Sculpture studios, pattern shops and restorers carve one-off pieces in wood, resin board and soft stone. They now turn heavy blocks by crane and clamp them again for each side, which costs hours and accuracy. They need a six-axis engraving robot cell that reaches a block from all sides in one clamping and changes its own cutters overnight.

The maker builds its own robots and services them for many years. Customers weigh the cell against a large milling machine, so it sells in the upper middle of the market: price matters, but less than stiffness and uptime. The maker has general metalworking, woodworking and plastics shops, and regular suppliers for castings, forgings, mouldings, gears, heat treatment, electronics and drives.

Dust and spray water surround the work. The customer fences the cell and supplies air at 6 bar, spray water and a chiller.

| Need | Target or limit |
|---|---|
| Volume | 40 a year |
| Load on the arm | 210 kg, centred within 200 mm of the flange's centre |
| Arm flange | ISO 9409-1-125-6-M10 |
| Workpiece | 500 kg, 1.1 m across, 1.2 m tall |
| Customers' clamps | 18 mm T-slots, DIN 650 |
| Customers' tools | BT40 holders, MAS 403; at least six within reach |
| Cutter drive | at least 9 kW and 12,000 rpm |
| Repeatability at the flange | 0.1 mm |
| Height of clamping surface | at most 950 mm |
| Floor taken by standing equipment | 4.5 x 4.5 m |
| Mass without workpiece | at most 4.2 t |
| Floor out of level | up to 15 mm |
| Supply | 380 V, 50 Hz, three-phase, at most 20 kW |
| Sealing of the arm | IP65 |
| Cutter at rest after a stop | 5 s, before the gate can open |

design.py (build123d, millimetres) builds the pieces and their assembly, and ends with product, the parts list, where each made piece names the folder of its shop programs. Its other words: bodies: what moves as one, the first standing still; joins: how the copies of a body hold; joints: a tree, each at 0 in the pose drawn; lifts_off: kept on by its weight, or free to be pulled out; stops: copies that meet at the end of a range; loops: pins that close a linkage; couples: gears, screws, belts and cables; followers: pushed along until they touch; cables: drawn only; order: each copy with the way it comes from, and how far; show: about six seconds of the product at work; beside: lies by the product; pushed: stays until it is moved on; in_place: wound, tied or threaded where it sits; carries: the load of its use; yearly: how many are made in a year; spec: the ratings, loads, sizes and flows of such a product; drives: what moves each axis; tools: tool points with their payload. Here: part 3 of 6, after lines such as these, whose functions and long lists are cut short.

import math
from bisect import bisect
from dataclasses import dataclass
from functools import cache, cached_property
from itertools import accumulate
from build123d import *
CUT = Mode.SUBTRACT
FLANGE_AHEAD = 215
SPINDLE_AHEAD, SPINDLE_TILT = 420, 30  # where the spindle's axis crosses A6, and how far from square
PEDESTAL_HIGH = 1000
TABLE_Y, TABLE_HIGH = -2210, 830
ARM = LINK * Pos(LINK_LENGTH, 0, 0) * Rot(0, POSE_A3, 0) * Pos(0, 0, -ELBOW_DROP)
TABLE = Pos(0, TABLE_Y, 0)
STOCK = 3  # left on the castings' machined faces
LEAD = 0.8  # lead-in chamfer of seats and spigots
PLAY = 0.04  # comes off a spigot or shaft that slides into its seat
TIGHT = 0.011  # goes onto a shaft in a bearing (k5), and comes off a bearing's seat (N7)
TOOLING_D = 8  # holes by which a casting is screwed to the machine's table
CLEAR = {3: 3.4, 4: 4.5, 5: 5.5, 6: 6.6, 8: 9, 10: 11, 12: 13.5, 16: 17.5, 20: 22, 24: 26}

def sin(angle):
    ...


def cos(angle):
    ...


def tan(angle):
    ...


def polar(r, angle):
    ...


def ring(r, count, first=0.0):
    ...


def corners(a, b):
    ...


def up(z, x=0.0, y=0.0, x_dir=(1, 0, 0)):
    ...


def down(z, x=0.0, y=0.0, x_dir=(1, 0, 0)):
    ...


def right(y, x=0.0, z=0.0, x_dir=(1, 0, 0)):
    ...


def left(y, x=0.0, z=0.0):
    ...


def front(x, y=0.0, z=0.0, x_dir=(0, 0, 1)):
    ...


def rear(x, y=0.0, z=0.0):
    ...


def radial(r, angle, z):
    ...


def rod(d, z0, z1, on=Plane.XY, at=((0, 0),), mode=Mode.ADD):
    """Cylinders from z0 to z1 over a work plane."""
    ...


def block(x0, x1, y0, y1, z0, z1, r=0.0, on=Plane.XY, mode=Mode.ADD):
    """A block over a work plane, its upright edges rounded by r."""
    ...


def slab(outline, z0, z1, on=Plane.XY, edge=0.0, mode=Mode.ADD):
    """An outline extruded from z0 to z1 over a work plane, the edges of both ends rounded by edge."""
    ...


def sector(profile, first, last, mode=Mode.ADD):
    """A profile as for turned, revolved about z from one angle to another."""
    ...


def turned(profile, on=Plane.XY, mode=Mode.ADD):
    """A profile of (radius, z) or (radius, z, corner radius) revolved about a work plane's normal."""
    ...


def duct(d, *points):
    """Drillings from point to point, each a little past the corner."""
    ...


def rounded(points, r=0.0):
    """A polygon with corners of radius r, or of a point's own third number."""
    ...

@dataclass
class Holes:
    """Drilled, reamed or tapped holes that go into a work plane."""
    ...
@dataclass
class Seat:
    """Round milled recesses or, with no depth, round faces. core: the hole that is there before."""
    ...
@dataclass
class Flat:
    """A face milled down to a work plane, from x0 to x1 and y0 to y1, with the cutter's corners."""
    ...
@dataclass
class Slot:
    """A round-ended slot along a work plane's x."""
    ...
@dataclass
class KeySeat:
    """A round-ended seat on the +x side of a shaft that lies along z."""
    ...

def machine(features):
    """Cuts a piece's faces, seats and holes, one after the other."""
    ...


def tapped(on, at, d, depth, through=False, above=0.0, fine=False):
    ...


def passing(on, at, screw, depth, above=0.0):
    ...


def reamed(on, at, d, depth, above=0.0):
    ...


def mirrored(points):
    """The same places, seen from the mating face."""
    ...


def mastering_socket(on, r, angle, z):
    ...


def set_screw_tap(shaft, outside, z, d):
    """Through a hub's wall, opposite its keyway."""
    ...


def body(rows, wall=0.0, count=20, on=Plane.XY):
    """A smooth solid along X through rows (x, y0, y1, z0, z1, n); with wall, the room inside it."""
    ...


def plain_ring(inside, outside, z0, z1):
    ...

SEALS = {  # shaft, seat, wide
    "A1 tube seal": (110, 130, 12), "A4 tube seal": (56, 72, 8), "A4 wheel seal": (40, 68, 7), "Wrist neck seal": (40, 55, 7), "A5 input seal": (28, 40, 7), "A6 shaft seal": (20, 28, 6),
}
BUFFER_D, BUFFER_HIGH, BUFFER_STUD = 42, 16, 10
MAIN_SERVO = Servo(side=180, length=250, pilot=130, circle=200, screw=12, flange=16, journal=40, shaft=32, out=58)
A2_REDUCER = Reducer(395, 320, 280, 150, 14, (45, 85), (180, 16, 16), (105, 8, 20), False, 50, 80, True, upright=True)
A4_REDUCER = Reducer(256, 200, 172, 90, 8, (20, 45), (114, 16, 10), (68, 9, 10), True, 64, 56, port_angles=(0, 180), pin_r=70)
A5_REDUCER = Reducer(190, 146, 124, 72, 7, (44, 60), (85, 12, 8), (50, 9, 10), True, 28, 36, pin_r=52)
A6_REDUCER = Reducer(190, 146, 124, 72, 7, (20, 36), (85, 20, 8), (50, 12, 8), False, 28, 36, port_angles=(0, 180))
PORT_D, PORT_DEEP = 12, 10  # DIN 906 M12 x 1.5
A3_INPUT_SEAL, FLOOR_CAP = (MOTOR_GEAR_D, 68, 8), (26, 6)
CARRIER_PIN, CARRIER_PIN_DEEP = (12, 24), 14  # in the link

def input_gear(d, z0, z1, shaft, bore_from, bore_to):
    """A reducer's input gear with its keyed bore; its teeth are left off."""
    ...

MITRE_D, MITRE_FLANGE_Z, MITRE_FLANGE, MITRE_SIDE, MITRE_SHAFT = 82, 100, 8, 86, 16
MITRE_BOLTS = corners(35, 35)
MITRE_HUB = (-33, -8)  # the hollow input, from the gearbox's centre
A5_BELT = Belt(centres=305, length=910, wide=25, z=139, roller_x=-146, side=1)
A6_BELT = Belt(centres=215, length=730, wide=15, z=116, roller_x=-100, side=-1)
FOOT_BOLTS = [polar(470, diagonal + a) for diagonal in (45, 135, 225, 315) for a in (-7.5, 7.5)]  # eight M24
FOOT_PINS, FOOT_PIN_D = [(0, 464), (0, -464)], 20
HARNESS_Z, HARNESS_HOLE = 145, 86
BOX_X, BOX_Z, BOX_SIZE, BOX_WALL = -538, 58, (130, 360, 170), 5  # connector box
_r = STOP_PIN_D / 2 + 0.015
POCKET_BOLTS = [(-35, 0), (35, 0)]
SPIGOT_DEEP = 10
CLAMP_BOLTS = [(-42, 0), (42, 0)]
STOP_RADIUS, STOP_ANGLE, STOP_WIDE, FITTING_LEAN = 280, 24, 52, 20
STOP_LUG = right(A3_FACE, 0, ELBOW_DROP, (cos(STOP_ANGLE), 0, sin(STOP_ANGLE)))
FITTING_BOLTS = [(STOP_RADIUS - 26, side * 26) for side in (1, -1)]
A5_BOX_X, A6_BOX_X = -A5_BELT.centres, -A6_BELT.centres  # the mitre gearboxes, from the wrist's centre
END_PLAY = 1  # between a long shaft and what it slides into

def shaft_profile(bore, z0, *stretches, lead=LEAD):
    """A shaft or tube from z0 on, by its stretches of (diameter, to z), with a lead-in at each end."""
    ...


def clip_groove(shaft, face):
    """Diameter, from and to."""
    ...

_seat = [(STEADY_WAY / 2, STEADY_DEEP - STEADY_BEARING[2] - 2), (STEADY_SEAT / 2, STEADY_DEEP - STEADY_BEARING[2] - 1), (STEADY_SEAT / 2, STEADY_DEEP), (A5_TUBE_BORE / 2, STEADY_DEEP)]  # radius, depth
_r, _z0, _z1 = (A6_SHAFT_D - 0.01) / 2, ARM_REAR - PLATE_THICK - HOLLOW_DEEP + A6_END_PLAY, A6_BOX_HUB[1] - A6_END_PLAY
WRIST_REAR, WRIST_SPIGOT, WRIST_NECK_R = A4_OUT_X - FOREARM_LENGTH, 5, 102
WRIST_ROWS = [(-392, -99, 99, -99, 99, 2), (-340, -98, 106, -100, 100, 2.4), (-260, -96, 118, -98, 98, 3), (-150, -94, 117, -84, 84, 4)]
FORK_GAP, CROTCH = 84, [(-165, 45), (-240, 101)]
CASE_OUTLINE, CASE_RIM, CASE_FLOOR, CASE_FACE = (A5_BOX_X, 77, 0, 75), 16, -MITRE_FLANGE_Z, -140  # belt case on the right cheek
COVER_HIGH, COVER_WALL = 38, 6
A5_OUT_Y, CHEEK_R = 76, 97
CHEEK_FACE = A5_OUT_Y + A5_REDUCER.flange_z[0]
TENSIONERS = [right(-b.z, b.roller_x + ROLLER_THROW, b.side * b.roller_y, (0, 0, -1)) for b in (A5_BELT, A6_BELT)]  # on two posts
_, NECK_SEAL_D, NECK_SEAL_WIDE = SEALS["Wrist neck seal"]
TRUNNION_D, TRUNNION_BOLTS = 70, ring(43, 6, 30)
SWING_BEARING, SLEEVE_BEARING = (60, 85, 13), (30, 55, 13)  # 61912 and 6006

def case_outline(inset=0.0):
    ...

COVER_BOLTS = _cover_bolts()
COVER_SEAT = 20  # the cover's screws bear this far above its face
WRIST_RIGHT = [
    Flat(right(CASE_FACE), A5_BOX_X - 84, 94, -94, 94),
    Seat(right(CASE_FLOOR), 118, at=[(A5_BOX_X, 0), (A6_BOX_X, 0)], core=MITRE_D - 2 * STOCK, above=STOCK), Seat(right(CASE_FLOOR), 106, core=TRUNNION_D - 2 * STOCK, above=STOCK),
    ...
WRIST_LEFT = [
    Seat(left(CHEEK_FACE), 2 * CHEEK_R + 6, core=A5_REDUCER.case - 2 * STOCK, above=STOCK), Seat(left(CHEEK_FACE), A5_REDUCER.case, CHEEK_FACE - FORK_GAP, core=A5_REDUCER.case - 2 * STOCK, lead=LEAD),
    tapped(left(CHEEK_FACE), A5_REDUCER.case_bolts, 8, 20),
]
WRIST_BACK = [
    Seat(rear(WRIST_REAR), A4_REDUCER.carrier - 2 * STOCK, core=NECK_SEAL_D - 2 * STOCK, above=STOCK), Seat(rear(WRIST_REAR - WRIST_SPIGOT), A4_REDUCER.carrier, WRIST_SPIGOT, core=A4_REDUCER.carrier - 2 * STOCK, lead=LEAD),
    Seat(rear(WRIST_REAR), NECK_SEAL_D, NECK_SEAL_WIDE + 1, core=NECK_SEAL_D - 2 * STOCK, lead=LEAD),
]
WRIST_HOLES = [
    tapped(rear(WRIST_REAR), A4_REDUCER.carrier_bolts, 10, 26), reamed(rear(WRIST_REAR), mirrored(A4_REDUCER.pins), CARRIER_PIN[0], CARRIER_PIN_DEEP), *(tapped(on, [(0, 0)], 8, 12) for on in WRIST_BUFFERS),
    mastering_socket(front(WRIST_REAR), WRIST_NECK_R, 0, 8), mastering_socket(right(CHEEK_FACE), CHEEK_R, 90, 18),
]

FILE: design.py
@cache
def wrist_casting():
    (x0, z0), (x1, z1) = CROTCH
    side, along, seat = right(0), front(0), A4_REDUCER.carrier / 2 - STOCK
    with BuildPart() as part:
        add(body(WRIST_ROWS, count=9))
        turned([(0, WRIST_REAR - WRIST_SPIGOT), (WRIST_NECK_R, WRIST_REAR - WRIST_SPIGOT, 3), (WRIST_NECK_R, WRIST_REAR + 22, 6), (0, WRIST_REAR + 22)], along)
        slab(rounded([(0, -200), (0, 200), (x1, 200), (x1, z1), (x0, z0, 20), (x0, -z0, 20), (x1, -z1), (x1, -200)]), -FORK_GAP, FORK_GAP, side, mode=CUT)
        slab(case_outline(), FORK_GAP, -CASE_FACE + STOCK, side)
        slab(rounded([(-270, -70), (-120, -78, 200), (0, -90), (0, 90), (-120, 78, 200), (-270, 70)]), FORK_GAP, CHEEK_FACE - 1, left(0), edge=6)
        turned([(0, FORK_GAP), (CHEEK_R, FORK_GAP, 4), (CHEEK_R, CHEEK_FACE + STOCK), (0, CHEEK_FACE + STOCK)], left(0))
        slab(case_outline(CASE_RIM), -CASE_FLOOR + STOCK, -CASE_FACE + STOCK, side, mode=CUT)
        for on in TENSIONERS:
            rod(26, on.origin.Y - CASE_FLOOR, STOCK, on)
        slab(rounded([(-362, -58), (-228, -58), (x0 - 8, -20), (x0 - 8, 20), (-228, 58), (-362, 58)], 18), -84, FORK_GAP, side, edge=10, mode=CUT)  # gear room
        rod(MITRE_D + 3, -50, FORK_GAP, side, [(A6_BOX_X, 0)], CUT)
        rod(MITRE_D - 2 * STOCK, 0, -CASE_FACE, side, [(A5_BOX_X, 0), (A6_BOX_X, 0)], CUT)
        rod(TRUNNION_D - 2 * STOCK, 0, -CASE_FACE, side, mode=CUT)
        rod(A5_REDUCER.case - 2 * STOCK, 0, CHEEK_FACE + STOCK, left(0), mode=CUT)
        turned([(0, WRIST_REAR - WRIST_SPIGOT), (seat, WRIST_REAR - WRIST_SPIGOT), (seat, WRIST_REAR - STOCK), (NECK_SEAL_D / 2 - STOCK, WRIST_REAR - STOCK), (NECK_SEAL_D / 2 - STOCK, WRIST_REAR + 12), (32, WRIST_REAR + 20), (32, -350), (0, -350)], along, CUT)
    return part.part


@cache
def make_wrist_housing():
    with BuildPart() as part:
        add(wrist_casting())
        machine([*WRIST_RIGHT, *WRIST_LEFT, *WRIST_BACK, *WRIST_HOLES])
    return part.part


# The belt cover, the reducer cap, the motor plate and the flanges of all motors, reducers and gearboxes are bedded in flange sealant
COVER_FACE = [Flat(down(0), A5_BOX_X - 84, 94, -94, 94)]
COVER_PORT, COVER_CAP_SUNK = (-82, -20), 1  # a capped hole, through which the belts are looked at
COVER_TOP = [Seat(up(COVER_SEAT), 14.5, at=COVER_BOLTS, above=COVER_HIGH - COVER_SEAT), Seat(up(COVER_HIGH, *COVER_PORT), FLOOR_CAP[0], COVER_WALL + 1, above=1)]
COVER_HOLES = [passing(up(COVER_SEAT), COVER_BOLTS, 6, COVER_SEAT)]


@cache
def cover_casting():
    with BuildPart() as part:
        extrude(case_outline().moved(Pos(0, 0, -STOCK)), COVER_HIGH + STOCK, (0, 0, 1))
        fillet(part.edges().group_by(Axis.Z)[-1], 22)
        room = extrude(case_outline(CASE_RIM).moved(Pos(0, 0, -STOCK)), COVER_HIGH - COVER_WALL + STOCK, (0, 0, 1), mode=Mode.PRIVATE)
        add(room.fillet(8, room.edges().group_by(Axis.Z)[-1]), mode=CUT)
    return part.part


@cache
def make_belt_cover():
    with BuildPart() as part:
        add(cover_casting())
        machine([*COVER_FACE, *COVER_TOP, *COVER_HOLES])
    return part.part


CAP_HIGH, CAP_SEAT = 30, 8
CAP = [(74, 0), (95, 0), (95, 14), (86, 26), (72, CAP_HIGH), (0, CAP_HIGH), (0, CAP_HIGH - 5), (74, CAP_HIGH - 5)]
CAP_HOLES = [Seat(up(CAP_SEAT), 14.5, at=A5_REDUCER.case_bolts, above=CAP_HIGH - CAP_SEAT), passing(up(CAP_SEAT), A5_REDUCER.case_bolts, 8, CAP_SEAT)]


@cache
def make_reducer_cap():
    with BuildPart() as part:
        turned(CAP)
        machine(CAP_HOLES)
    return part.part


# The trunnion and the cross shafts have their z toward the right, from the wrist's centre
SWING_SIDE, TRUNNION_FLANGE = 80, 8
# A5's reducer alone locates the swing body: the trunnion floats along its bearing, and centres itself on it before its screws are drawn tight.
TRUNNION_FLOAT, TRUNNION_PLAY = 1.5, 0.25
TRUNNION_TOP = -CASE_FLOOR + TRUNNION_FLANGE
TRUNNION = [
    (24, SWING_SIDE - SWING_BEARING[2]), (30 - LEAD, SWING_SIDE - SWING_BEARING[2]), (30 - PLAY / 2, SWING_SIDE - SWING_BEARING[2] + LEAD), (30 - PLAY / 2, SWING_SIDE + TRUNNION_FLOAT),
    (33.5, SWING_SIDE + TRUNNION_FLOAT), (33.5, FORK_GAP - LEAD), (TRUNNION_D / 2 - TRUNNION_PLAY, FORK_GAP),
    (TRUNNION_D / 2 - TRUNNION_PLAY, -CASE_FLOOR), (50, -CASE_FLOOR), (50, TRUNNION_TOP), (27.5 + LEAD, TRUNNION_TOP), (27.5 - TIGHT / 2, TRUNNION_TOP - LEAD), (27.5 - TIGHT / 2, TRUNNION_TOP - SLEEVE_BEARING[2]), (24, TRUNNION_TOP - SLEEVE_BEARING[2]),
]
TRUNNION_HOLES = [passing(up(TRUNNION_TOP), TRUNNION_BOLTS, 6, TRUNNION_FLANGE)]
A5_INPUT = (-A5_OUT_Y - 60, -A5_OUT_Y + 10)
SLEEVE_BORE, SLEEVE_COLLAR, SLEEVE_CLIP_Z = 22, 38, TRUNNION_TOP - SLEEVE_BEARING[2]
CROSS_BEARING = (18, 24, 16)  # HK 1816 in the sleeve's end, beside the A5 pulley: 1100 N at the peak, of the 8000 that it is rated for
_r, _floor = CROSS_BEARING[1] / 2 - 0.015, A6_BELT.top - CROSS_BEARING[2]
CROSS_SLEEVE = [
    *shaft_profile(SLEEVE_BORE, -MITRE_HUB[1] + 2, (30 - PLAY, SLEEVE_CLIP_Z), (30 + TIGHT, TRUNNION_TOP), (SLEEVE_COLLAR, A6_BELT.z), (35 - PLAY, A6_BELT.top))[:-1],
    (_r + 0.5, A6_BELT.top), (_r, A6_BELT.top - 0.5), (_r, _floor), (SLEEVE_BORE / 2, _floor),
]
SLEEVE_GROOVE = clip_groove(30, SLEEVE_CLIP_Z)
CROSS_END = A5_INPUT[0] + 16
CROSS_SHAFT = shaft_profile(0, CROSS_END, (17 - PLAY, A5_INPUT[1] + END_PLAY), (CROSS_BEARING[0], A5_BELT.z), (17 - PLAY, A5_BELT.top))
CROSS_TAP = tapped(down(CROSS_END), [(0, 0)], 6, 13)
CROSS_SLEEVE_KEYS = [KeySeat(30, 22, 18), KeySeat(35, A6_BELT.z + 9.5, 18)]
CROSS_SHAFT_KEYS = [KeySeat(17, CROSS_END + 28, 18), KeySeat(17, A5_BELT.z + A5_BELT.face / 2, 18)]
A6_GEAR_HUB = (116, 136)  # on the swing body's gearbox
A6_GEAR_TAP = set_screw_tap(MITRE_SHAFT, A6_REDUCER.input_d, sum(A6_GEAR_HUB) / 2, 5)


@cache
def make_trunnion():
    with BuildPart() as part:
        turned(TRUNNION)
        machine(TRUNNION_HOLES)
    return part.part


@cache
def make_cross_sleeve():
    with BuildPart() as part:
        turned(CROSS_SLEEVE)
        add(plain_ring(SLEEVE_GROOVE[0], SLEEVE_COLLAR, *SLEEVE_GROOVE[1:]), mode=CUT)
        machine(CROSS_SLEEVE_KEYS)
    return part.part


@cache
def make_cross_shaft():
    with BuildPart() as part:
        turned(CROSS_SHAFT)
        machine([*CROSS_SHAFT_KEYS, CROSS_TAP])
    return part.part


SWING_R, A6_OUT_X, FLANGE_SPIGOT = 84, 192, 4
SWING_FACE = A6_OUT_X - A6_REDUCER.flange_z[1]
A6_OUT = front(A6_OUT_X)
SWING_BOX = front(0, x_dir=(0, 1, 0))
SWING_FRONT = [
    Seat(front(SWING_FACE), A6_REDUCER.flange + 8, core=A6_REDUCER.case - 2 * STOCK, above=STOCK), Seat(front(SWING_FACE), A6_REDUCER.case, SWING_FACE - MITRE_FLANGE_Z - 18, core=A6_REDUCER.case - 2 * STOCK, lead=LEAD),
    Seat(front(MITRE_FLANGE_Z), 122, core=MITRE_D - 2 * STOCK, above=STOCK), Seat(front(MITRE_FLANGE_Z), MITRE_D, 16, core=MITRE_D - 2 * STOCK, lead=LEAD),
    tapped(front(SWING_FACE), A6_REDUCER.case_bolts, 8, SWING_FACE - 138, True), tapped(front(MITRE_FLANGE_Z), MITRE_BOLTS, 5, 10),
]
SWING_RIGHT = [Seat(right(-SWING_SIDE), 118, core=SWING_BEARING[1] - 10, above=STOCK), Seat(right(-SWING_SIDE), SWING_BEARING[1] - TIGHT, SWING_BEARING[2], core=SWING_BEARING[1] - 10, lead=LEAD)]
_, INPUT_SEAL_D, INPUT_SEAL_WIDE = SEALS["A5 input seal"]
SWING_LEFT = [
    Seat(left(SWING_SIDE), 146, core=INPUT_SEAL_D - 2 * STOCK, above=STOCK), Seat(left(SWING_SIDE), A5_REDUCER.carrier, SWING_SIDE - A5_OUT_Y, core=INPUT_SEAL_D - 2 * STOCK, lead=LEAD),
    Seat(left(A5_OUT_Y), INPUT_SEAL_D, INPUT_SEAL_WIDE + 1, core=INPUT_SEAL_D - 2 * STOCK, lead=LEAD),
    tapped(left(A5_OUT_Y), A5_REDUCER.carrier_bolts, 10, 20), reamed(left(A5_OUT_Y), mirrored(A5_REDUCER.pins), CARRIER_PIN[0], CARRIER_PIN_DEEP),
]
SWING_HOLES = [mastering_socket(right(A5_OUT_Y), SWING_R, 90, 20), mastering_socket(front(SWING_FACE), A6_REDUCER.flange / 2, 0, -8)]


@cache
def a6_input_gear():
    with BuildPart() as part:
        add(input_gear(A6_REDUCER.input_d, A6_GEAR_HUB[0], A6_OUT_X - 10, MITRE_SHAFT, *A6_GEAR_HUB))
        machine([A6_GEAR_TAP])
    return part.part


@cache
def swing_casting():
    along, bore = front(0), A6_REDUCER.case / 2 - STOCK
    with BuildPart() as part:
        turned([(0, -SWING_SIDE - STOCK), (55, -SWING_SIDE - STOCK), (55, 3 - SWING_SIDE), (SWING_R, 3 - SWING_SIDE, 22), (SWING_R, SWING_SIDE - 3, 10), (69, SWING_SIDE - 3), (69, SWING_SIDE + STOCK), (0, SWING_SIDE + STOCK)], left(0))
        turned([(0, 0), (66, 0), (74, 75, 60), (80, 104, 30), (80, 128, 4), (77.5, 138), (95, 138, 3), (95, SWING_FACE + STOCK), (0, SWING_FACE + STOCK)], along)
        turned([(0, -SWING_SIDE - STOCK), (37.5, -SWING_SIDE - STOCK), (37.5, -60), (68, -60, 14), (68, 48, 10), (INPUT_SEAL_D / 2 - STOCK, 48), (INPUT_SEAL_D / 2 - STOCK, SWING_SIDE + STOCK), (0, SWING_SIDE + STOCK)], left(0), CUT)
        turned([(0, 0), (44, 0), (44, 84), (MITRE_D / 2 - STOCK, 84), (MITRE_D / 2 - STOCK, MITRE_FLANGE_Z + STOCK), (bore - 4, MITRE_FLANGE_Z + STOCK), (bore, MITRE_FLANGE_Z + 12), (bore, SWING_FACE + STOCK), (0, SWING_FACE + STOCK)], along, CUT)
    return part.part

@cache
def make_swing_body():
    with BuildPart() as part:
        add(swing_casting())
        machine([*SWING_FRONT, *SWING_RIGHT, *SWING_LEFT, *SWING_HOLES])
    return part.part


# Tool flange: ISO 9409-1-125-6-M10, its face at z = 0.
TOOL_FACE = front(FLANGE_AHEAD)
FLANGE_R, FLANGE_THICK, FLANGE_BORE, FLANGE_BORE_DEEP = 98, FLANGE_AHEAD - A6_OUT_X, 80, 8
FLANGE_FACE_R, FLANGE_FACE_HIGH = 80, 8  # the standard's 160 at the face; the rim behind it shields the reducer's screws
FLANGE_BOLTS, FLANGE_PIN, FLANGE_PIN_D = ring(62.5, 6), [polar(62.5, 30)], 10
_back, _seat = -FLANGE_THICK - FLANGE_SPIGOT, A6_REDUCER.carrier / 2
TOOL_FLANGE = [
    (0, -FLANGE_THICK), (_seat, -FLANGE_THICK), (_seat, _back + LEAD), (_seat + LEAD, _back), (FLANGE_R - 1, _back), (FLANGE_R, _back + 1), (FLANGE_R, -FLANGE_FACE_HIGH - 1), (FLANGE_R - 1, -FLANGE_FACE_HIGH),
    (FLANGE_FACE_R, -FLANGE_FACE_HIGH), (FLANGE_FACE_R, -1), (FLANGE_FACE_R - 1, 0),
    (FLANGE_BORE / 2 + LEAD, 0), (FLANGE_BORE / 2, -LEAD), (FLANGE_BORE / 2, -FLANGE_BORE_DEEP), (0, -FLANGE_BORE_DEEP),
]
TOOL_FLANGE_HOLES = [
    Seat(up(0), 14, 10, at=A6_REDUCER.carrier_bolts), passing(up(0), A6_REDUCER.carrier_bolts, 8, FLANGE_THICK),
    tapped(up(0), FLANGE_BOLTS, 10, 15), Holes(up(0), FLANGE_PIN, FLANGE_PIN_D, 13, "ream", False), mastering_socket(Plane.XY, FLANGE_R, 0, -13),
]


@cache
def make_tool_flange():
    with BuildPart() as part:
        turned(TOOL_FLANGE)
        machine(TOOL_FLANGE_HOLES)
    return part.part


# ---------------------------------------------------------------- spindle and its bracket

SPINDLE_D, SPINDLE_TOP, SPINDLE_FLANGE, SPINDLE_NOSE = 150, 330, 30, -275
SLEEVE_R, SLEEVE_FOOT, SLEEVE_TOP, SLEEVE_FLAT, SLEEVE_SEAT = 105, -145, 135, 94, 90
NECK_R, NECK_PLATE = 53, 20
NECK_LONG = SPINDLE_AHEAD - FLANGE_AHEAD - SLEEVE_FLAT / cos(SPINDLE_TILT)
NECK_Z = SLEEVE_FLAT * tan(SPINDLE_TILT)  # where the neck meets the sleeve
NECK_END = Plane((0, 0, NECK_LONG), (cos(SPINDLE_TILT), 0, -sin(SPINDLE_TILT)), (sin(SPINDLE_TILT), 0, cos(SPINDLE_TILT)))
NECK_BOLTS = [(x, y) for x in (32, -16) for y in (22, -22)]
NECK_PINS, NECK_PIN, NECK_PIN_DEEP = [(50, 0), (-34, 0)], (12, 24), 13  # a dowel and a sword pin place the spindle, and back the screws against the cutter's force
_r, _tip = FLANGE_BORE / 2 - PLAY, NECK_LONG + NECK_R * tan(SPINDLE_TILT) + 1
NECK = [(0, -6), (_r - LEAD, -6), (_r, LEAD - 6), (_r, 0), (FLANGE_FACE_R - 1, 0), (FLANGE_FACE_R, 1), (FLANGE_FACE_R, NECK_PLATE - 2), (FLANGE_FACE_R - 2, NECK_PLATE), (NECK_R, NECK_PLATE), (NECK_R, _tip), (0, _tip)]
NECK_HOLES = [passing(down(0), FLANGE_BOLTS, 10, NECK_PLATE), Holes(down(0), mirrored(FLANGE_PIN), FLANGE_PIN_D + 0.05, 12, "ream", False)]
NECK_SLANT = [Flat(NECK_END, -64, 64, -56, 56, 56), tapped(NECK_END, NECK_BOLTS, 10, 23), reamed(NECK_END, NECK_PINS, NECK_PIN[0], NECK_PIN_DEEP)]
SPINDLE_BOLTS, NOZZLE_PORTS = ring(88, 6, 30), ring(86, 6)
SHROUD_T, SHROUD_WRAP = 1.5, 284
SHROUD_SCREWS = [radial(SLEEVE_R, a, z) for a in (132, 228) for z in (SLEEVE_FOOT + 25, SLEEVE_TOP - 25)]
VALVE_SEAT = radial(SLEEVE_R, 58, SLEEVE_FOOT + 18)
SLEEVE = [
    (SPINDLE_D / 2 + LEAD, SLEEVE_FOOT), (SLEEVE_R - 1, SLEEVE_FOOT), (SLEEVE_R, SLEEVE_FOOT + 1), (SLEEVE_R, SLEEVE_TOP - 1), (SLEEVE_R - 1, SLEEVE_TOP), (SPINDLE_D / 2 + 0.5, SLEEVE_TOP),
    (SPINDLE_D / 2 + 0.5, SLEEVE_FOOT + SLEEVE_SEAT + 30), (SPINDLE_D / 2, SLEEVE_FOOT + SLEEVE_SEAT + 30), (SPINDLE_D / 2, SLEEVE_FOOT + LEAD),
]
SLEEVE_SCREWS = front(10 - SLEEVE_FLAT, z=NECK_Z)
SLEEVE_FACE = rear(-SLEEVE_FLAT, z=NECK_Z)
SLEEVE_BACK = [Flat(SLEEVE_FACE, -74, 74, -57, 57, SLEEVE_R - SLEEVE_FLAT), passing(SLEEVE_FACE, NECK_BOLTS, 10, 10), reamed(SLEEVE_FACE, NECK_PINS, NECK_PIN[0] + 0.02, NECK_PIN[1] - NECK_PIN_DEEP + 1)]
SLEEVE_FRONT = [Holes(front(SLEEVE_R, z=NECK_Z), NECK_BOLTS, 18, SLEEVE_R + SLEEVE_FLAT - 10, "flat")]  # counterbores, and the driver's way to them
SLEEVE_HOLES = [tapped(down(SLEEVE_FOOT), SPINDLE_BOLTS, 8, 18), *(tapped(on, [(0, 0)], 5, 12, above=0.2) for on in (*SHROUD_SCREWS, VALVE_SEAT))]
SHROUD_HOLES = [passing(on, [(0, 0)], 5, 0.5, SHROUD_T + 0.5) for on in (*SHROUD_SCREWS, VALVE_SEAT)]
STANDOFF_LONG = 185
SPINDLE_TAPS = tapped(up(SPINDLE_TOP, x_dir=(0, 1, 0)), CLAMP_BOLTS, 6, 14, True)
SPINDLE_PORTS = [(40, 30), (52, 0), (40, -30), (10, 12), (-30, 22), (-30, -22), (-58, 0)]  # release air, power, sensors, encoder, water in, water out, sealing air
# Sealing air runs down the jacket to a groove round the shaft, ahead of the front bearings, and blows out through the nose's gap
SEAL_AIR_D, SEAL_AIR_X, SEAL_AIR_Z = 4, -68, SPINDLE_NOSE + 13
# The inverter turns the shaft to the forks' angle and holds it within 0.05 degrees, by a sine encoder of 128 teeth. A holder stands within 0.45 degrees in its fork: 0.3 in all at the dogs, whose lead-in takes 1.5
ENCODER_D, ENCODER_Z, DOG_WIDE, DOG_LONG, DOG_LEAD = 52, (190, 200), 15.9, 8, 1.5
SPRAY_INLET = radial(100, 105, SLEEVE_FOOT - SPINDLE_FLANGE / 2)  # feeds the six nozzles by a gallery in the nose
NOZZLE_TAPS = tapped(down(SLEEVE_FOOT - SPINDLE_FLANGE), NOZZLE_PORTS, 10, 10, True)


@cache
def make_spindle_neck():
    with BuildPart() as part:
        turned(NECK)
        machine([*NECK_HOLES, *NECK_SLANT])
    return part.part


@cache
def make_spindle_sleeve():
    with BuildPart() as part:
        turned(SLEEVE)
        machine([*SLEEVE_BACK, *SLEEVE_FRONT, *SLEEVE_HOLES])
    return part.part


def rolled(r, thick, z0, z1, angle):
    """A strip rolled through angle, even about +x."""
    strip = rounded([(r, z0), (r + thick, z0), (r + thick, z1), (r, z1)]).moved(Rot(90, 0, 0))
    add(Solid.revolve(strip, angle, Axis.Z).moved(Rot(0, 0, -angle / 2)))


@cache
def make_spindle_shroud():
    with BuildPart() as part:
        rolled(SLEEVE_R, SHROUD_T, SLEEVE_FOOT, SLEEVE_TOP, SHROUD_WRAP)
        machine(SHROUD_HOLES)
    return part.part


@cache
def spindle_housing():
    """The water jacket with the release cylinder on top."""
    r = SPINDLE_D / 2 - PLAY / 2
    with BuildPart() as part:
        turned([(62, SLEEVE_FOOT), (r, SLEEVE_FOOT), (r, 195), (r - 1, 196), (r, 197), (r, SPINDLE_TOP - 3), (r - 3, SPINDLE_TOP), (0, SPINDLE_TOP), (0, 305), (50, 305), (50, 240), (36, 240), (36, 150), (62, 150)])
        machine([SPINDLE_TAPS])
        duct(SEAL_AIR_D, (*SPINDLE_PORTS[-1], SPINDLE_TOP), (SEAL_AIR_X, 0, 160))
        duct(SEAL_AIR_D + 1, (SEAL_AIR_X, 0, 160), (SEAL_AIR_X, 0, SLEEVE_FOOT))
    return part.part


@cache
def spindle_nose():
    under = SLEEVE_FOOT - SPINDLE_FLANGE
    with BuildPart() as part:
        turned([(47.5, SLEEVE_FOOT), (100, SLEEVE_FOOT), (100, under + 2), (98, under), (74, under), (74, under - 22), (69, under - 24), (67, SPINDLE_NOSE + 6), (62, SPINDLE_NOSE), (33, SPINDLE_NOSE), (33, SPINDLE_NOSE + 25), (47.5, SPINDLE_NOSE + 25)])
        machine([NOZZLE_TAPS, passing(up(SLEEVE_FOOT), SPINDLE_BOLTS, 8, SPINDLE_FLANGE)])
        rod(74, SEAL_AIR_Z - 4, SEAL_AIR_Z + 4, mode=CUT)
        duct(SEAL_AIR_D, (SEAL_AIR_X, 0, SLEEVE_FOOT), (-55, 0, SEAL_AIR_Z))
        duct(SEAL_AIR_D + 1, (-57, 0, SEAL_AIR_Z), (-35, 0, SEAL_AIR_Z))
    return part.part


@cache
def spindle_shaft():
    """With its rotor pack, and a BT40 taper: 7:24, 44.45 at the gauge line, with two drive dogs."""
    tip = SPINDLE_NOSE - 4
    flank = [(tip, DOG_WIDE / 2), (tip - DOG_LONG + DOG_LEAD / tan(35), DOG_WIDE / 2), (tip - DOG_LONG, DOG_WIDE / 2 - DOG_LEAD)]
    with BuildPart() as part:
        turned([(22.2, tip), (32.5, tip), (32.5, -250.05), (29.98, -250.05), (29.98, -100), (39.5, -100), (39.5, 110), (24, 110), (24, 159.95), (19.98, 159.95), (19.98, 230), (16, 230), (16, -60), (9, -60), (9, tip + 105), (12.7, tip + 105), (12.7, tip + 65)])
        for x in (23, -31):
            slab(rounded(flank + mirrored(flank)[::-1]), x, x + 8, front(0))
    return part.part


@cache
def encoder_head():
    r, (z0, z1) = ENCODER_D / 2 + 0.2, ENCODER_Z
    with BuildPart() as part:
        sector([(r, z0 - 2), (36, z0 - 2), (36, z1 + 4), (r, z1 + 4)], -25, 25)
    return part.part


@cache
def spindle_drawbar():
    tip = SPINDLE_NOSE - 4
    with BuildPart() as part:
        turned([(9.6, tip + 78), (12.7, tip + 78), (12.7, tip + 105), (8, tip + 105), (8, 200), (15.9, 200), (15.9, 250), (0, 250), (0, tip + 100), (9.6, tip + 100)])
    return part.part


@cache
def spindle_fitting():
    with BuildPart() as part:
        slab(rounded(ring(11, 6)), 0, 10)
        rod(17, 10, 34)
        rod(5, 0, 34, mode=CUT)
    return part.part


NOZZLE_BEADS, NOZZLE_STEP = (0, 12, 22, 8, -12, -26), 16  # the lean of each link, outward
NOZZLE_TIP = 18  # in a tool change the tips pass 8 above the forks


@cache
def coolant_nozzle():
    place = Location()
    with BuildPart() as part:
        rod(10, -8, 0)
        for lean in NOZZLE_BEADS:
            joint = Plane(place * Rot(0, lean, 0)) if place.position.Z else Plane.XY
            turned([(0, -2 * bool(lean)), (6, -2 * bool(lean)), (8.5, 3), (8.5, 7), (5.5, 12), (5.5, NOZZLE_STEP), (0, NOZZLE_STEP)], joint)
            place = Pos(joint.origin + joint.z_dir * NOZZLE_STEP)
        turned([(0, NOZZLE_STEP - 1), (7, NOZZLE_STEP - 1), (3, NOZZLE_STEP + NOZZLE_TIP), (0, NOZZLE_STEP + NOZZLE_TIP)], joint)
    return part.part


@cache
def coolant_valve():
    with BuildPart() as part:
        block(-34, 16, -16, 16, 0, 24, 4)
        rod(CLEAR[5], 0, 24, mode=CUT)
    return part.part


@cache
def standoff():
    with BuildPart() as part:
        rod(14, 0, STANDOFF_LONG)
        rod(6, -12, 0)
        rod(6, STANDOFF_LONG - 16, STANDOFF_LONG, mode=CUT)
    return part.part


# ---------------------------------------------------------------- conduit clamps: flat in x and y, the foot on y = 0

CONDUIT_D, CLAMP_R, CLAMP_THICK, CLAMP_HIGH, POST_HIGH = 52, 35, 20, 55, 385
HARNESS_D, BRANCH_D, POWER_D, SIGNAL_D = 40, 36, 11, 7
CLAMP_FOOT, POST_FOOT, CLAMP_EAR, CLAMP_WIDE = 10, 18, 22, 72
CLAMP_BORE = CONDUIT_D - 1  # saddle and cap close on each other, and squeeze the conduit
CAP_BOLTS = [(31, 0), (-31, 0)]
CLAMP_CAP_HOLES = [passing(left(CLAMP_EAR, z=CLAMP_THICK / 2), CAP_BOLTS, 5, CLAMP_EAR)]


def saddle_holes(high, foot):
    return [passing(right(0, z=CLAMP_THICK / 2), CLAMP_BOLTS, 6, foot), tapped(left(high, z=CLAMP_THICK / 2), CAP_BOLTS, 5, 12)]


@cache
def cap_outline():
    """Half a ring with two ears, its split on y = 0."""
    with BuildSketch() as outline:
        RectangleRounded(CLAMP_WIDE, 2 * CLAMP_EAR, 2)
        Circle(CLAMP_R - 1)
        Circle(CLAMP_BORE / 2, mode=CUT)
        Rectangle(2 * CLAMP_WIDE, CLAMP_WIDE, align=(Align.CENTER, Align.MAX), mode=CUT)
    return outline.face()


@cache
def saddle_outline(high, foot):
    with BuildSketch() as outline:
        with Locations((0, foot / 2)):
            RectangleRounded(106, foot, 2)
        Rectangle(36, high - CLAMP_BORE / 2 - 1, align=(Align.CENTER, Align.MIN))
        add(cap_outline().moved(Pos(0, high) * Rot(0, 0, 180)))
    return outline.face()


def saddle(high, foot):
    with BuildPart() as part:
        extrude(saddle_outline(high, foot), CLAMP_THICK, (0, 0, 1))
        machine(saddle_holes(high, foot))
    return part.part


@cache
def make_conduit_clamp():
    return saddle(CLAMP_HIGH, CLAMP_FOOT)


@cache
def make_conduit_post():
    return saddle(POST_HIGH, POST_FOOT)


@cache
def make_clamp_cap():
    with BuildPart() as part:
        extrude(cap_outline(), CLAMP_THICK, (0, 0, 1))
        machine(CLAMP_CAP_HOLES)
    return part.part


STANDING = Rot(90, 0, 0) * Pos(0, 0, -CLAMP_THICK / 2)  # stands a clamp on a work plane


FITTING_BEND = 3 * HARNESS_D
FITTING = ARM * STOP_LUG.location * Pos(STOP_RADIUS, 0, 0)
FITTING_MOUTH = FITTING * Pos(FITTING_BEND, 0, 6) * Rot(0, FITTING_LEAN, 0) * Pos(-FITTING_BEND, 0, 0)


@cache
def conduit_fitting():
    with BuildPart() as part:
        block(-35, 33, -35, 35, 0, 6, 8)
        rod(HARNESS_D + 1, 0, 6, mode=CUT)
        with BuildSketch(up(6)):
            Circle(27)
            Circle((HARNESS_D + 1) / 2, mode=CUT)
        revolve(axis=Axis((FITTING_BEND, 0, 6), (0, 1, 0)), revolution_arc=FITTING_LEAN)
        rod(CLEAR[6], 0, 6, at=[(x - STOP_RADIUS, y) for x, y in FITTING_BOLTS], mode=CUT)
    return part.part


CUFF_LONG, CUFF_STAND = 60, 34


@cache
def conduit_cuff():
    """A holder on a stud; its two shells, which snap shut round the branch, as one."""
    r, half = BRANCH_D / 2, CUFF_LONG / 2
    with BuildPart() as part:
        turned([(r, -half), (r + 6, -half, 3), (r + 6, -12), (r + 4, -12), (r + 4, 12), (r + 6, 12), (r + 6, half, 3), (r, half)], left(0, 0, CUFF_STAND))
        rod(20, 0, CUFF_STAND - r - 1)
        rod(8, -BUFFER_STUD, 0)
    return part.part


@cache
def harness_grommet():
    """Lines the way from the connector box into the base."""
    r = HARNESS_HOLE / 2 + 0.2
    with BuildPart() as part:
        turned([(r - 2.7, -3), (r + 6, -3), (r + 6, 0), (r, 0), (r, BOX_WALL), (r - 0.4, BOX_WALL), (r - 0.4, 58), (r - 2.7, 58)])
    return part.part


# ---------------------------------------------------------------- tubes and plates

@dataclass(frozen=True)
class Tube:
    """A sawn length of rectangular tube along z from 0; the mitres lean about y."""
    w: int
    h: int
    wall: int
    length: float
    start: float = 0.0
    end: float = 0.0


def sawn(t, holes=()):
    with BuildPart() as part:
        with BuildSketch(Plane.XY.offset(-2 * t.w)):
            RectangleRounded(t.w, t.h, 2 * t.wall)
            RectangleRounded(t.w - 2 * t.wall, t.h - 2 * t.wall, t.wall, mode=CUT)
        extrude(amount=t.length + 4 * t.w)
        split(bisect_by=Plane((0, 0, 0), z_dir=(-sin(t.start), 0, cos(t.start))))
        split(bisect_by=Plane((0, 0, t.length), z_dir=(sin(t.end), 0, -cos(t.end))))
        machine(holes)
    return part.part


@dataclass(frozen=True)
class Plate:
    """A laser-cut plate from z = 0 up. outline: corners, or a diameter. cut: (diameter, places) of the holes cut with it."""
    outline: object
    thick: float
    cut: tuple = ()

    def face(self):
        rim = rounded(self.outline).outer_wire() if isinstance(self.outline, list) else Wire.make_circle(self.outline / 2)
        return Face(rim, [Wire.make_circle(d / 2, up(0, x, y)) for d, at in self.cut for x, y in at])


def oblong(w, h, r=0):
    return [(x, y, r) for x, y in corners(w / 2, h / 2)]


def plate(p, holes=()):
    with BuildPart() as part:
        extrude(p.face(), p.thick, (0, 0, 1))
        machine(holes)
    return part.part


def along(origin, way, x_dir):
    return Plane(origin, x_dir, way).location


# Fork pockets on the carousel, in the frame of their pads.
POCKET = Tube(100, 180, 6, 395)
POCKET_PLATE_T, POCKET_Z, POCKET_FROM = 20, 107, -275
POCKET_PLATE = Plate([(-66, -30, 8), (66, -30, 8), (66, POCKET_Z + 30, 8), (-66, POCKET_Z + 30, 8)], POCKET_PLATE_T, ((CLEAR[16], POCKET_BOLTS),))
POCKET_PLACE = along((POCKET_FROM, POCKET_Z, POCKET_PLATE_T + POCKET.h / 2), (1, 0, 0), (0, 1, 0))
POCKET_CLAMPS = [Plane((-POCKET.w / 2, 0, z), (0, 1, 0), (-1, 0, 0)) for z in (60, 365)]
POCKET_HOLES = [tapped(on, CLAMP_BOLTS, 6, POCKET.wall, True) for on in POCKET_CLAMPS]
POCKET_SLOT = Slot(front(POCKET.w / 2, z=POCKET.length / 2), 220, 56, POCKET.wall + 1)
POCKET_DRAINS = Holes(POCKET_SLOT.on, corners(150, 64), TOOLING_D, POCKET.w)  # they also hold it for milling


@cache
def make_fork_pocket():
    return sawn(POCKET, [POCKET_DRAINS, *POCKET_HOLES, POCKET_SLOT])


@cache
def make_pocket_plate():
    return plate(POCKET_PLATE)


# ---------------------------------------------------------------- frame

SIDE, TUBE, TUBE_WALL, CAP_T = 1200, 140, 6, 5
FRAME_FRONT, FOOT_T, TOP_T, DECK_T, DECK_REAR = -2750, 20, 25, 20, -1610
FACED = 2  # comes off the top plate and the column head after welding; their holes are cut after that
EDGE, MID = SIDE / 2, (SIDE - TUBE) / 2
RAIL_Z, RAIL_TOP, CROWN_UNDER = FOOT_T + TUBE / 2, FOOT_T + TUBE, PEDESTAL_HIGH + FACED - TOP_T - TUBE
CROWN_Z, INNER = CROWN_UNDER + TUBE / 2, EDGE - TUBE
BRACE_SLOPE = 34
BRACE_Z = CROWN_UNDER - TUBE / 2 / cos(BRACE_SLOPE)
RAIL = Tube(TUBE, TUBE, TUBE_WALL, EDGE - FRAME_FRONT - 2 * CAP_T)
CROWN = Tube(TUBE, TUBE, TUBE_WALL, SIDE - 2 * CAP_T)
CROSS = Tube(TUBE, TUBE, TUBE_WALL, 2 * INNER)
LEG = Tube(TUBE, TUBE, TUBE_WALL, CROWN_UNDER - RAIL_TOP)
DIAGONAL = Tube(TUBE, TUBE, TUBE_WALL, LEG.length / sin(45), -45, -45)
BRACE = Tube(TUBE, TUBE, TUBE_WALL, (BRACE_Z - RAIL_TOP) / sin(BRACE_SLOPE), -BRACE_SLOPE, 90 - BRACE_SLOPE)
DIAGONAL_FOOT = LEG.length + TUBE / 2 / sin(45) - INNER
CROSS_YS = [MID, -MID, DECK_REAR - TUBE / 2, FRAME_FRONT + TUBE / 2 + CAP_T]
FOOT_YS, FOOT_OUT = [505, -530, -1605, -2655], 165
TUBE_CAP = Plate(oblong(TUBE, TUBE, 2 * TUBE_WALL), CAP_T)
FOOT_JACKS = [(45, y) for y in (55, -55)]
FOOT = Plate([(-TUBE, -95, 5), (FOOT_OUT, -95, 12), (FOOT_OUT, 95, 12), (-TUBE, 95, 5)], FOOT_T, ((24, [(120, 55), (120, -55)]),))  # M20 anchors draw it down on its jack screws, and so lock them
FOOT_HOLES = [tapped(up(FOOT_T), FOOT_JACKS, 16, FOOT_T, True)]
GUSSET = Plate([(0, 0), (130, 0), (130, 12), (14, 120), (0, 120)], 15)
SETTER = up(PEDESTAL_HIGH, 455, -375)
SETTER_BOLTS = ring(42, 2, 45)
FOOT_PIN_DEEP, FRAME_EARTH = 14, up(PEDESTAL_HIGH, 330, 560)
TOP_PLATE = Plate(oblong(SIDE, SIDE, 10), TOP_T)
TOP_LEVEL, TOP_ISLAND = TOP_T - FACED, 270  # the middle stays raw, under the hollow base
TOP_TOOLING = Holes(up(TOP_T), corners(230, 230) + ring(230, 4), TOOLING_D, TOP_T)
TOP_FACING = [Flat(up(TOP_LEVEL, x_dir=(*polar(1, a), 0)), -EDGE - 10, EDGE + 10, TOP_ISLAND, EDGE + 10, FACED) for a in (0, 90, 180, 270)]
TOP_HOLES = [
    tapped(up(TOP_LEVEL), FOOT_BOLTS, 24, TOP_LEVEL, True), reamed(up(TOP_LEVEL), [(y, x) for x, y in FOOT_PINS], FOOT_PIN_D, FOOT_PIN_DEEP),
    tapped(up(TOP_LEVEL, *tuple(SETTER.origin)[:2]), SETTER_BOLTS, 6, 14), tapped(up(TOP_LEVEL, *tuple(FRAME_EARTH.origin)[:2]), [(0, 0)], 6, 14),
]
DECK_Y, DECK_TOP = (DECK_REAR + FRAME_FRONT) / 2, RAIL_TOP + DECK_T
STAND_BOLTS = corners(425, 425)
STAND_WASHER = (21, 37, 3)  # ISO 7089 M20: it bridges the stand's wide hole, and keeps the screw's tip off the tube under the deck
DECK = Plate(oblong(SIDE - 10, DECK_REAR - FRAME_FRONT - 10, 10), DECK_T, ((600, [(0, TABLE_Y - DECK_Y)]),))
DECK_HOLES = [tapped(up(DECK_T, 0, TABLE_Y - DECK_Y), STAND_BOLTS, 20, DECK_T, True)]
RACK_YS, RACK_TUBE, TIE_Z, TIE_BOLTS = (-740, 120), 100, 82, corners(76, 28)
FEET = [Pos(side * EDGE, y, 0) * Rot(0, 0, 90 - 90 * side) for side in (-1, 1) for y in FOOT_YS]


@cache
def make_rail():
    return sawn(RAIL)


@cache
def make_crown_tube():
    return sawn(CROWN)


@cache
def make_cross_tube():
    return sawn(CROSS)


@cache
def make_leg():
    return sawn(LEG)


@cache
def make_diagonal():
    return sawn(DIAGONAL)


@cache
def make_brace():
    return sawn(BRACE)


@cache
def make_tube_cap():
    return plate(TUBE_CAP)


@cache
def make_foot():
    return plate(FOOT, FOOT_HOLES)


@cache
def make_gusset():
    return plate(GUSSET)


@cache
def make_top_plate():
    return plate(TOP_PLATE, [TOP_TOOLING, *TOP_FACING, *TOP_HOLES])


@cache
def make_deck():
    return plate(DECK, DECK_HOLES)


@cache
def tool_setter():
    with BuildPart() as part:
        turned([(0, 0), (54, 0), (54, 10), (30, 10), (30, 95), (0, 95)])
        block(-36, 100, -24, 24, 95, 112, 8)
        block(-18, 18, -78, 0, 97, 110, 8)
        rod(34, 110, 140, at=[(0, 0), (70, 0), (0, -58)])
        rod(46, 140, 152)
        rod(CLEAR[6], 0, 10, at=SETTER_BOLTS, mode=CUT)
    return part.part


# ---------------------------------------------------------------- rotary table

STAND_T, COLUMN_D, COLUMN_WALL, HEAD_T, TABLE_OUT_Z = 25, 530, 10, 25, 745
STAND_TOP = DECK_TOP + STAND_T
HEAD_TOP = TABLE_OUT_Z - A2_REDUCER.flange_z[1] + FACED
COLUMN_HIGH = HEAD_TOP - HEAD_T - STAND_TOP
TABLE_OUT = up(TABLE_OUT_Z)
HATCH_ANGLE = 112.5  # the motor's sockets look at a hatch on the robot's side
TABLE_MOTOR = up(TABLE_OUT_Z - A2_REDUCER.length, x_dir=(*polar(1, HATCH_ANGLE + 90), 0))
COLUMN = TABLE * Pos(0, 0, STAND_TOP) * Rot(0, 0, HATCH_ANGLE)
# The jack screws level the table; its four stand screws then draw it down on them, and so lock them.
CORNER_JACKS = [(sx * x, sy * y) for sx, sy in corners(1, 1) for x, y in ((452, 385), (385, 452))]
SIDE_JACKS = ring(435, 4)
STAND_PLATE = Plate(oblong(1000, 1000, 15), STAND_T, ((CLEAR[20] + 3, STAND_BOLTS), (100, [(0, 0)])))  # the middle hole drains and vents the column
STAND_HOLES = [tapped(up(STAND_T), CORNER_JACKS + SIDE_JACKS, 20, STAND_T, True)]
COLUMN_HOLE_Z = TABLE_MOTOR.origin.Z + MAIN_SERVO.socket(0)[2] - STAND_TOP
COLUMN_WINDOW, HATCH_SIZE, HATCH_T = (58, 90, 330), (74, 70, 350), 2  # degrees wide, from, to
HATCH_BOLTS = [(a, z) for a in (33, -33) for z in (100, 320)]
HATCH_SCREWS = [radial(COLUMN_D / 2, a, z) for a, z in HATCH_BOLTS]
COLUMN_HOLES = [tapped(on, [(0, 0)], 6, COLUMN_WALL + 0.5, True, 0.5) for on in HATCH_SCREWS]
HATCH_LEADS, HATCH_LEADS_D = radial(COLUMN_D / 2 + HATCH_T, 0, COLUMN_HOLE_Z), 50
HATCH_OPENINGS = [  # diameter, angle, z: the cables, the screws, and two rows of vents
    (HATCH_LEADS_D, 0, COLUMN_HOLE_Z), *((CLEAR[6], a, z) for a, z in HATCH_BOLTS), *((8, a, z) for a in range(-24, 25, 6) for z in (110, 310)),
]
COLUMN_LEADS = [(8, POWER_D), (-10, SIGNAL_D)]  # side by side in its grommet
TRAY_BOLTS = ring(228, 6)
COLUMN_HEAD = Plate(COLUMN_D + 20, HEAD_T, ((A2_REDUCER.case - 2 * STOCK, [(0, 0)]),))
HEAD_TOOLING = Holes(up(HEAD_T), ring(228, 3, 30), TOOLING_D, HEAD_T)
HEAD_SEAT = [Seat(up(HEAD_T), A2_REDUCER.flange + 5, FACED, core=A2_REDUCER.case - 2 * STOCK), Seat(up(HEAD_T - FACED), A2_REDUCER.case, HEAD_T - FACED + 0.5, core=A2_REDUCER.case - 2 * STOCK, lead=LEAD)]
HEAD_HOLES = [tapped(up(HEAD_T - FACED), A2_REDUCER.case_bolts, 16, HEAD_T - FACED, True), tapped(up(HEAD_T), TRAY_BOLTS, 8, 15)]
TRAY_D, TRAY_T, TRAY_HIGH = 1500, 3, 160
# A collar, welded tight under the table top, keeps the water off the tray's screws, the reducer and the column; it leaves by a stub and a hose
TRAY_COLLAR, TRAY_DRAIN, DRAIN_AT = (508, 6, 65), (46, 3, 60), (430, 550)  # tubes: outside, wall, long
TRAY_FLOOR = Plate(TRAY_D, TRAY_T, ((410, [(0, 0)]), (CLEAR[8], TRAY_BOLTS), (TRAY_DRAIN[0] - 2 * TRAY_DRAIN[1], [DRAIN_AT])))
TOP_D, TOP_THICK, TOP_WEB, TOP_RIB = 1300, 50, 42, 16
SLOT_PITCH, SLOT_COUNT, SLOT_WIDE, SLOT_THROAT, SLOT_TEE, SLOT_DEEP = 195, 7, 18, 18, 30, 30  # DIN 650, 18
SLOT_LINES = [(k - SLOT_COUNT // 2) * SLOT_PITCH for k in range(SLOT_COUNT)]
TOP_SEAT, TOP_SCREW_SEAT = TABLE_OUT_Z - TABLE_HIGH, -34  # the top's face is z = 0
TOP_DRAINS = [Holes(up(0), corners(k * SLOT_PITCH, k * SLOT_PITCH), TOOLING_D, TOP_THICK + 20, above=STOCK) for k in (1, 2)]  # where slots cross
TOP_UNDERSIDE = [Seat(down(TOP_SEAT), A2_REDUCER.carrier - 2 * STOCK, core=170, above=STOCK), Seat(down(TOP_SEAT - SPIGOT_DEEP), A2_REDUCER.carrier, SPIGOT_DEEP, core=A2_REDUCER.carrier - 2 * STOCK, lead=LEAD)]
TOP_FACE = [Seat(up(0), TOP_D + 4, above=STOCK), Seat(up(0), 33, -TOP_SCREW_SEAT, at=A2_REDUCER.carrier_bolts)]
TOP_BOLT_HOLES = [passing(up(TOP_SCREW_SEAT), A2_REDUCER.carrier_bolts, 20, TOP_SCREW_SEAT - TOP_SEAT)]
# The table's reducer is filled by a plug sunk where the middle slots cross, until a rod finds oil 55 under it, on the carrier's face. The hub's hollow is its air room; it drains by the plug behind the hatch
TOP_FILLER = tapped(up(-SLOT_DEEP), [(0, 0)], PORT_D, TOP_WEB - SLOT_DEEP, True, fine=True)


@cache
def make_stand_plate():
    return plate(STAND_PLATE, STAND_HOLES)


@cache
def make_column():
    r, (wide, z0, z1) = COLUMN_D / 2, COLUMN_WINDOW
    with BuildPart() as part:
        rod(COLUMN_D, 0, COLUMN_HIGH)
        rod(COLUMN_D - 2 * COLUMN_WALL, 0, COLUMN_HIGH, mode=CUT)
        sector([(r - 2 * COLUMN_WALL, z0), (r + 1, z0), (r + 1, z1), (r - 2 * COLUMN_WALL, z1)], -wide / 2, wide / 2, CUT)
        machine(COLUMN_HOLES)
    return part.part


@cache
def make_column_hatch():
    wide, z0, z1 = HATCH_SIZE
    with BuildPart() as part:
        rolled(COLUMN_D / 2, HATCH_T, z0, z1, wide)
        for d, a, z in HATCH_OPENINGS:
            rod(d, -2, HATCH_T + 1, radial(COLUMN_D / 2, a, z), mode=CUT)
    return part.part


@cache
def column_grommet():
    r = HATCH_LEADS_D / 2
    with BuildPart() as part:
        turned([(0, -8), (r + 0.2, -8), (r + 0.2, 0), (r + 5, 0), (r + 5, 4, 2), (0, 4)])
        for y, d in COLUMN_LEADS:
            rod(d + 0.4, -8, 4, at=[(0, y)], mode=CUT)
    return part.part


@cache
def make_column_head():
    return plate(COLUMN_HEAD, [HEAD_TOOLING, *HEAD_SEAT, *HEAD_HOLES])


@cache
def make_tray_floor():
    return plate(TRAY_FLOOR)


def round_tube(outside, wall, long):
    with BuildPart() as part:
        rod(outside, 0, long)
        rod(outside - 2 * wall, 0, long, mode=CUT)
    return part.part


@cache
def make_tray_collar():
    return round_tube(*TRAY_COLLAR)


@cache
def make_tray_drain():
    return round_tube(*TRAY_DRAIN)


@cache
def make_tray_rim():
    with BuildPart() as part:
        rolled(TRAY_D / 2 - TRAY_T, TRAY_T, 0, TRAY_HIGH, 180)
    return part.part


@cache
def table_casting():
    seat, under = A2_REDUCER.carrier / 2 - STOCK, TOP_SEAT - SPIGOT_DEEP
    with BuildPart() as part:
        turned([(0, STOCK), (TOP_D / 2, STOCK), (TOP_D / 2, -TOP_THICK, 4), (TOP_D / 2 - 30, -TOP_THICK, 4), (TOP_D / 2 - 40, -TOP_WEB, 6), (126, -TOP_WEB, 6), (126, TOP_SEAT + 14, 6), (156, TOP_SEAT + 14, 4),
                (156, under), (seat, under), (seat, TOP_SEAT - STOCK), (85, TOP_SEAT - STOCK), (85, -TOP_WEB, 6), (0, -TOP_WEB)])
        for a in range(8):  # ribs
            way = 22.5 + 45 * a
            slab(rounded([(170, 2 - TOP_WEB), (190, TOP_SEAT), (240, TOP_SEAT), (590, -TOP_THICK), (590, 2 - TOP_WEB)]), -TOP_RIB / 2, TOP_RIB / 2, Plane((0, 0, 0), (*polar(1, way), 0), (*polar(1, way - 90), 0)))
    return part.part


@cache
def make_table_top():
    a, b = SLOT_WIDE / 2, SLOT_TEE / 2
    tee = rounded([(-a, 1), (-a, -SLOT_THROAT), (-b, -SLOT_THROAT), (-b, -SLOT_DEEP), (b, -SLOT_DEEP), (b, -SLOT_THROAT), (a, -SLOT_THROAT), (a, 1)])
    slot = Solid.extrude(tee.moved(right(TOP_D).location), (0, -2 * TOP_D, 0))
    with BuildPart() as part:
        add(table_casting())
        machine([*TOP_DRAINS, *TOP_UNDERSIDE, *TOP_FACE, *TOP_BOLT_HOLES])
        for turn in (0, 90):
            add([slot.moved(Rot(0, 0, turn) * Pos(x, 0, 0)) for x in SLOT_LINES], mode=CUT)
        machine([TOP_FILLER])
    return part.part


# ---------------------------------------------------------------- tool rack

RACK_X, RACK_HIGH, RACK_WALL, RACK_FOOT_T, TIE_PLATE_T, RACK_CROSS_X = -1710, 850, 4, 12, 10, -1135
RACK_MID, RACK_SPAN, RACK_INNER = sum(RACK_YS) / 2, RACK_YS[1] - RACK_YS[0], RACK_X + RACK_TUBE / 2
RACK_POST = Tube(RACK_TUBE, RACK_TUBE, RACK_WALL, RACK_HIGH - RACK_TUBE - RACK_FOOT_T)
RACK_BEAM = Tube(RACK_TUBE, RACK_TUBE, RACK_WALL, RACK_SPAN + RACK_TUBE - 2 * CAP_T)
RACK_RUNG = Tube(RACK_TUBE, RACK_TUBE, RACK_WALL, RACK_SPAN - RACK_TUBE)
TIE_PAD = Plate(oblong(190, RACK_TUBE, 5), 12)  # welded to the rail, whose wall is too thin for a thread
TIE_PAD_HOLES = [tapped(up(TIE_PAD.thick), TIE_BOLTS, 10, TIE_PAD.thick, True)]
RACK_TIE = Tube(RACK_TUBE, RACK_TUBE, RACK_WALL, -EDGE - TIE_PAD.thick - TIE_PLATE_T - RACK_INNER)
RACK_CAP = Plate(oblong(RACK_TUBE, RACK_TUBE, 2 * RACK_WALL), CAP_T)
RACK_FOOT = Plate([(-120, -55, 6), (56, -55, 6), (56, 55, 6), (-120, 55, 6)], RACK_FOOT_T)
RACK_FOOT_HOLES = [tapped(up(RACK_FOOT_T), [(-85, 0)], 16, RACK_FOOT_T, True)]
TIE_PLATE = Plate(oblong(190, RACK_TUBE + 8, 5), TIE_PLATE_T, ((CLEAR[10], TIE_BOLTS),))
RACK_GUSSET = Plate([(0, 0), (130, 0), (130, 12), (12, 130), (0, 130)], 8, ((44, [(42, 42)]),))
FORK_COUNT, FORK_PITCH, FORK_Z, FORK_OUT, FORK_BOLTS = 8, 122, 832, 92, [(-70, 20), (-70, -20)]
# BT40 to MAS 403: a flange of 63 with a 60 degree groove, 10 wide and 53 at its floor, 16.6 under the gauge line; drive slots 16.1 wide, 22.6 from the axis.
BT_R, BT_FLOOR_R, BT_GROOVE, BT_GAUGE, BT_SLOT, BT_SLOT_R = 31.5, 26.5, 10, 16.6, 16.1, 22.6
FORK_THICK, FORK_LIP, FORK_GROOVE, FORK_MOUTH = 18, 4.2, 53.2, 51.8
TONGUE_THICK = 2  # it stays above the drive slot's round end
FORK_TONGUE, FORK_RELIEF, FORK_SUNK = BT_SLOT - 0.4, 8, 8  # the tongue stands in a drive slot, and so turns the holder to the spindle's dogs
HOLDER_Z = FORK_THICK - BT_GROOVE / 2 + (BT_R - FORK_GROOVE / 2) * tan(30)  # the groove's upper flank rests on the lip
FORKS = [up(FORK_Z, RACK_INNER + FORK_OUT, RACK_MID + (k - (FORK_COUNT - 1) / 2) * FORK_PITCH) for k in range(FORK_COUNT)]
WASHER = (6.4, 12, 1.6)  # ISO 7089 M6
FORK_BAR = Plate(oblong(50, RACK_BEAM.length), 12)

FORK_BAR_HOLES = [tapped(up(FORK_BAR.thick), [(FORK_OUT - 25 + x, on.origin.Y - RACK_MID + y) for on in FORKS for x, y in FORK_BOLTS], 6, FORK_BAR.thick, True)]
FORK_UNDERSIDE = [Seat(down(0), 2 * BT_R + 2, FORK_THICK - FORK_LIP), Flat(down(FORK_THICK - FORK_LIP), -10, 44, -BT_R - 1, BT_R + 1, FORK_THICK - FORK_LIP),
                  Seat(down(FORK_THICK - FORK_LIP, 1 - BT_SLOT_R), 20, FORK_LIP - TONGUE_THICK)]
FORK_HOLES = [Seat(up(FORK_THICK), 14, FORK_SUNK, at=FORK_BOLTS), passing(up(FORK_THICK - FORK_SUNK), FORK_BOLTS, 6, FORK_THICK - FORK_SUNK)]


@cache
def make_rack_post():
    return sawn(RACK_POST)


@cache
def make_rack_beam():
    return sawn(RACK_BEAM)


@cache
def make_rack_rung():
    return sawn(RACK_RUNG)


@cache
def make_rack_tie():
    return sawn(RACK_TIE)


@cache
def make_rack_cap():
    return plate(RACK_CAP)


@cache
def make_rack_foot():
    return plate(RACK_FOOT, RACK_FOOT_HOLES)


@cache
def make_tie_pad():
    return plate(TIE_PAD, TIE_PAD_HOLES)


@cache
def make_tie_plate():
    return plate(TIE_PLATE)


@cache
def make_rack_gusset():
    return plate(RACK_GUSSET)


@cache
def make_fork_bar():
    return plate(FORK_BAR, FORK_BAR_HOLES)


@cache
def fork_outline():
    """Two fingers that close a little round the groove of a BT40 holder, with a lead-in."""
    barb = math.sqrt(FORK_GROOVE ** 2 - FORK_MOUTH ** 2) / 2
    tongue = [(0, FORK_TONGUE / 2 - 1), (-1.7, FORK_TONGUE / 2), (-10, FORK_TONGUE / 2)]
    with BuildSketch() as outline:
        add(rounded([(-88, -34, 5), (-45, -34, 10), (-25, -41, 10), (30, -41, 4), (30, 41, 4), (-25, 41, 10), (-45, 34, 10), (-88, 34, 5)]))
        Circle(FORK_GROOVE / 2, mode=CUT)
        add(rounded([(barb, -FORK_MOUTH / 2), (barb + 6, -FORK_MOUTH / 2), (32, -31), (32, 31), (barb + 6, FORK_MOUTH / 2), (barb, FORK_MOUTH / 2)]), mode=CUT)
        with Locations((-BT_SLOT_R - 0.4, 0)):
            add(rounded(tongue + mirrored(tongue)[::-1]))
        with Locations([(-BT_SLOT_R, side * (FORK_TONGUE + FORK_RELIEF) / 2) for side in (1, -1)]):
            SlotOverall(18, FORK_RELIEF, mode=CUT)
    return outline.face()
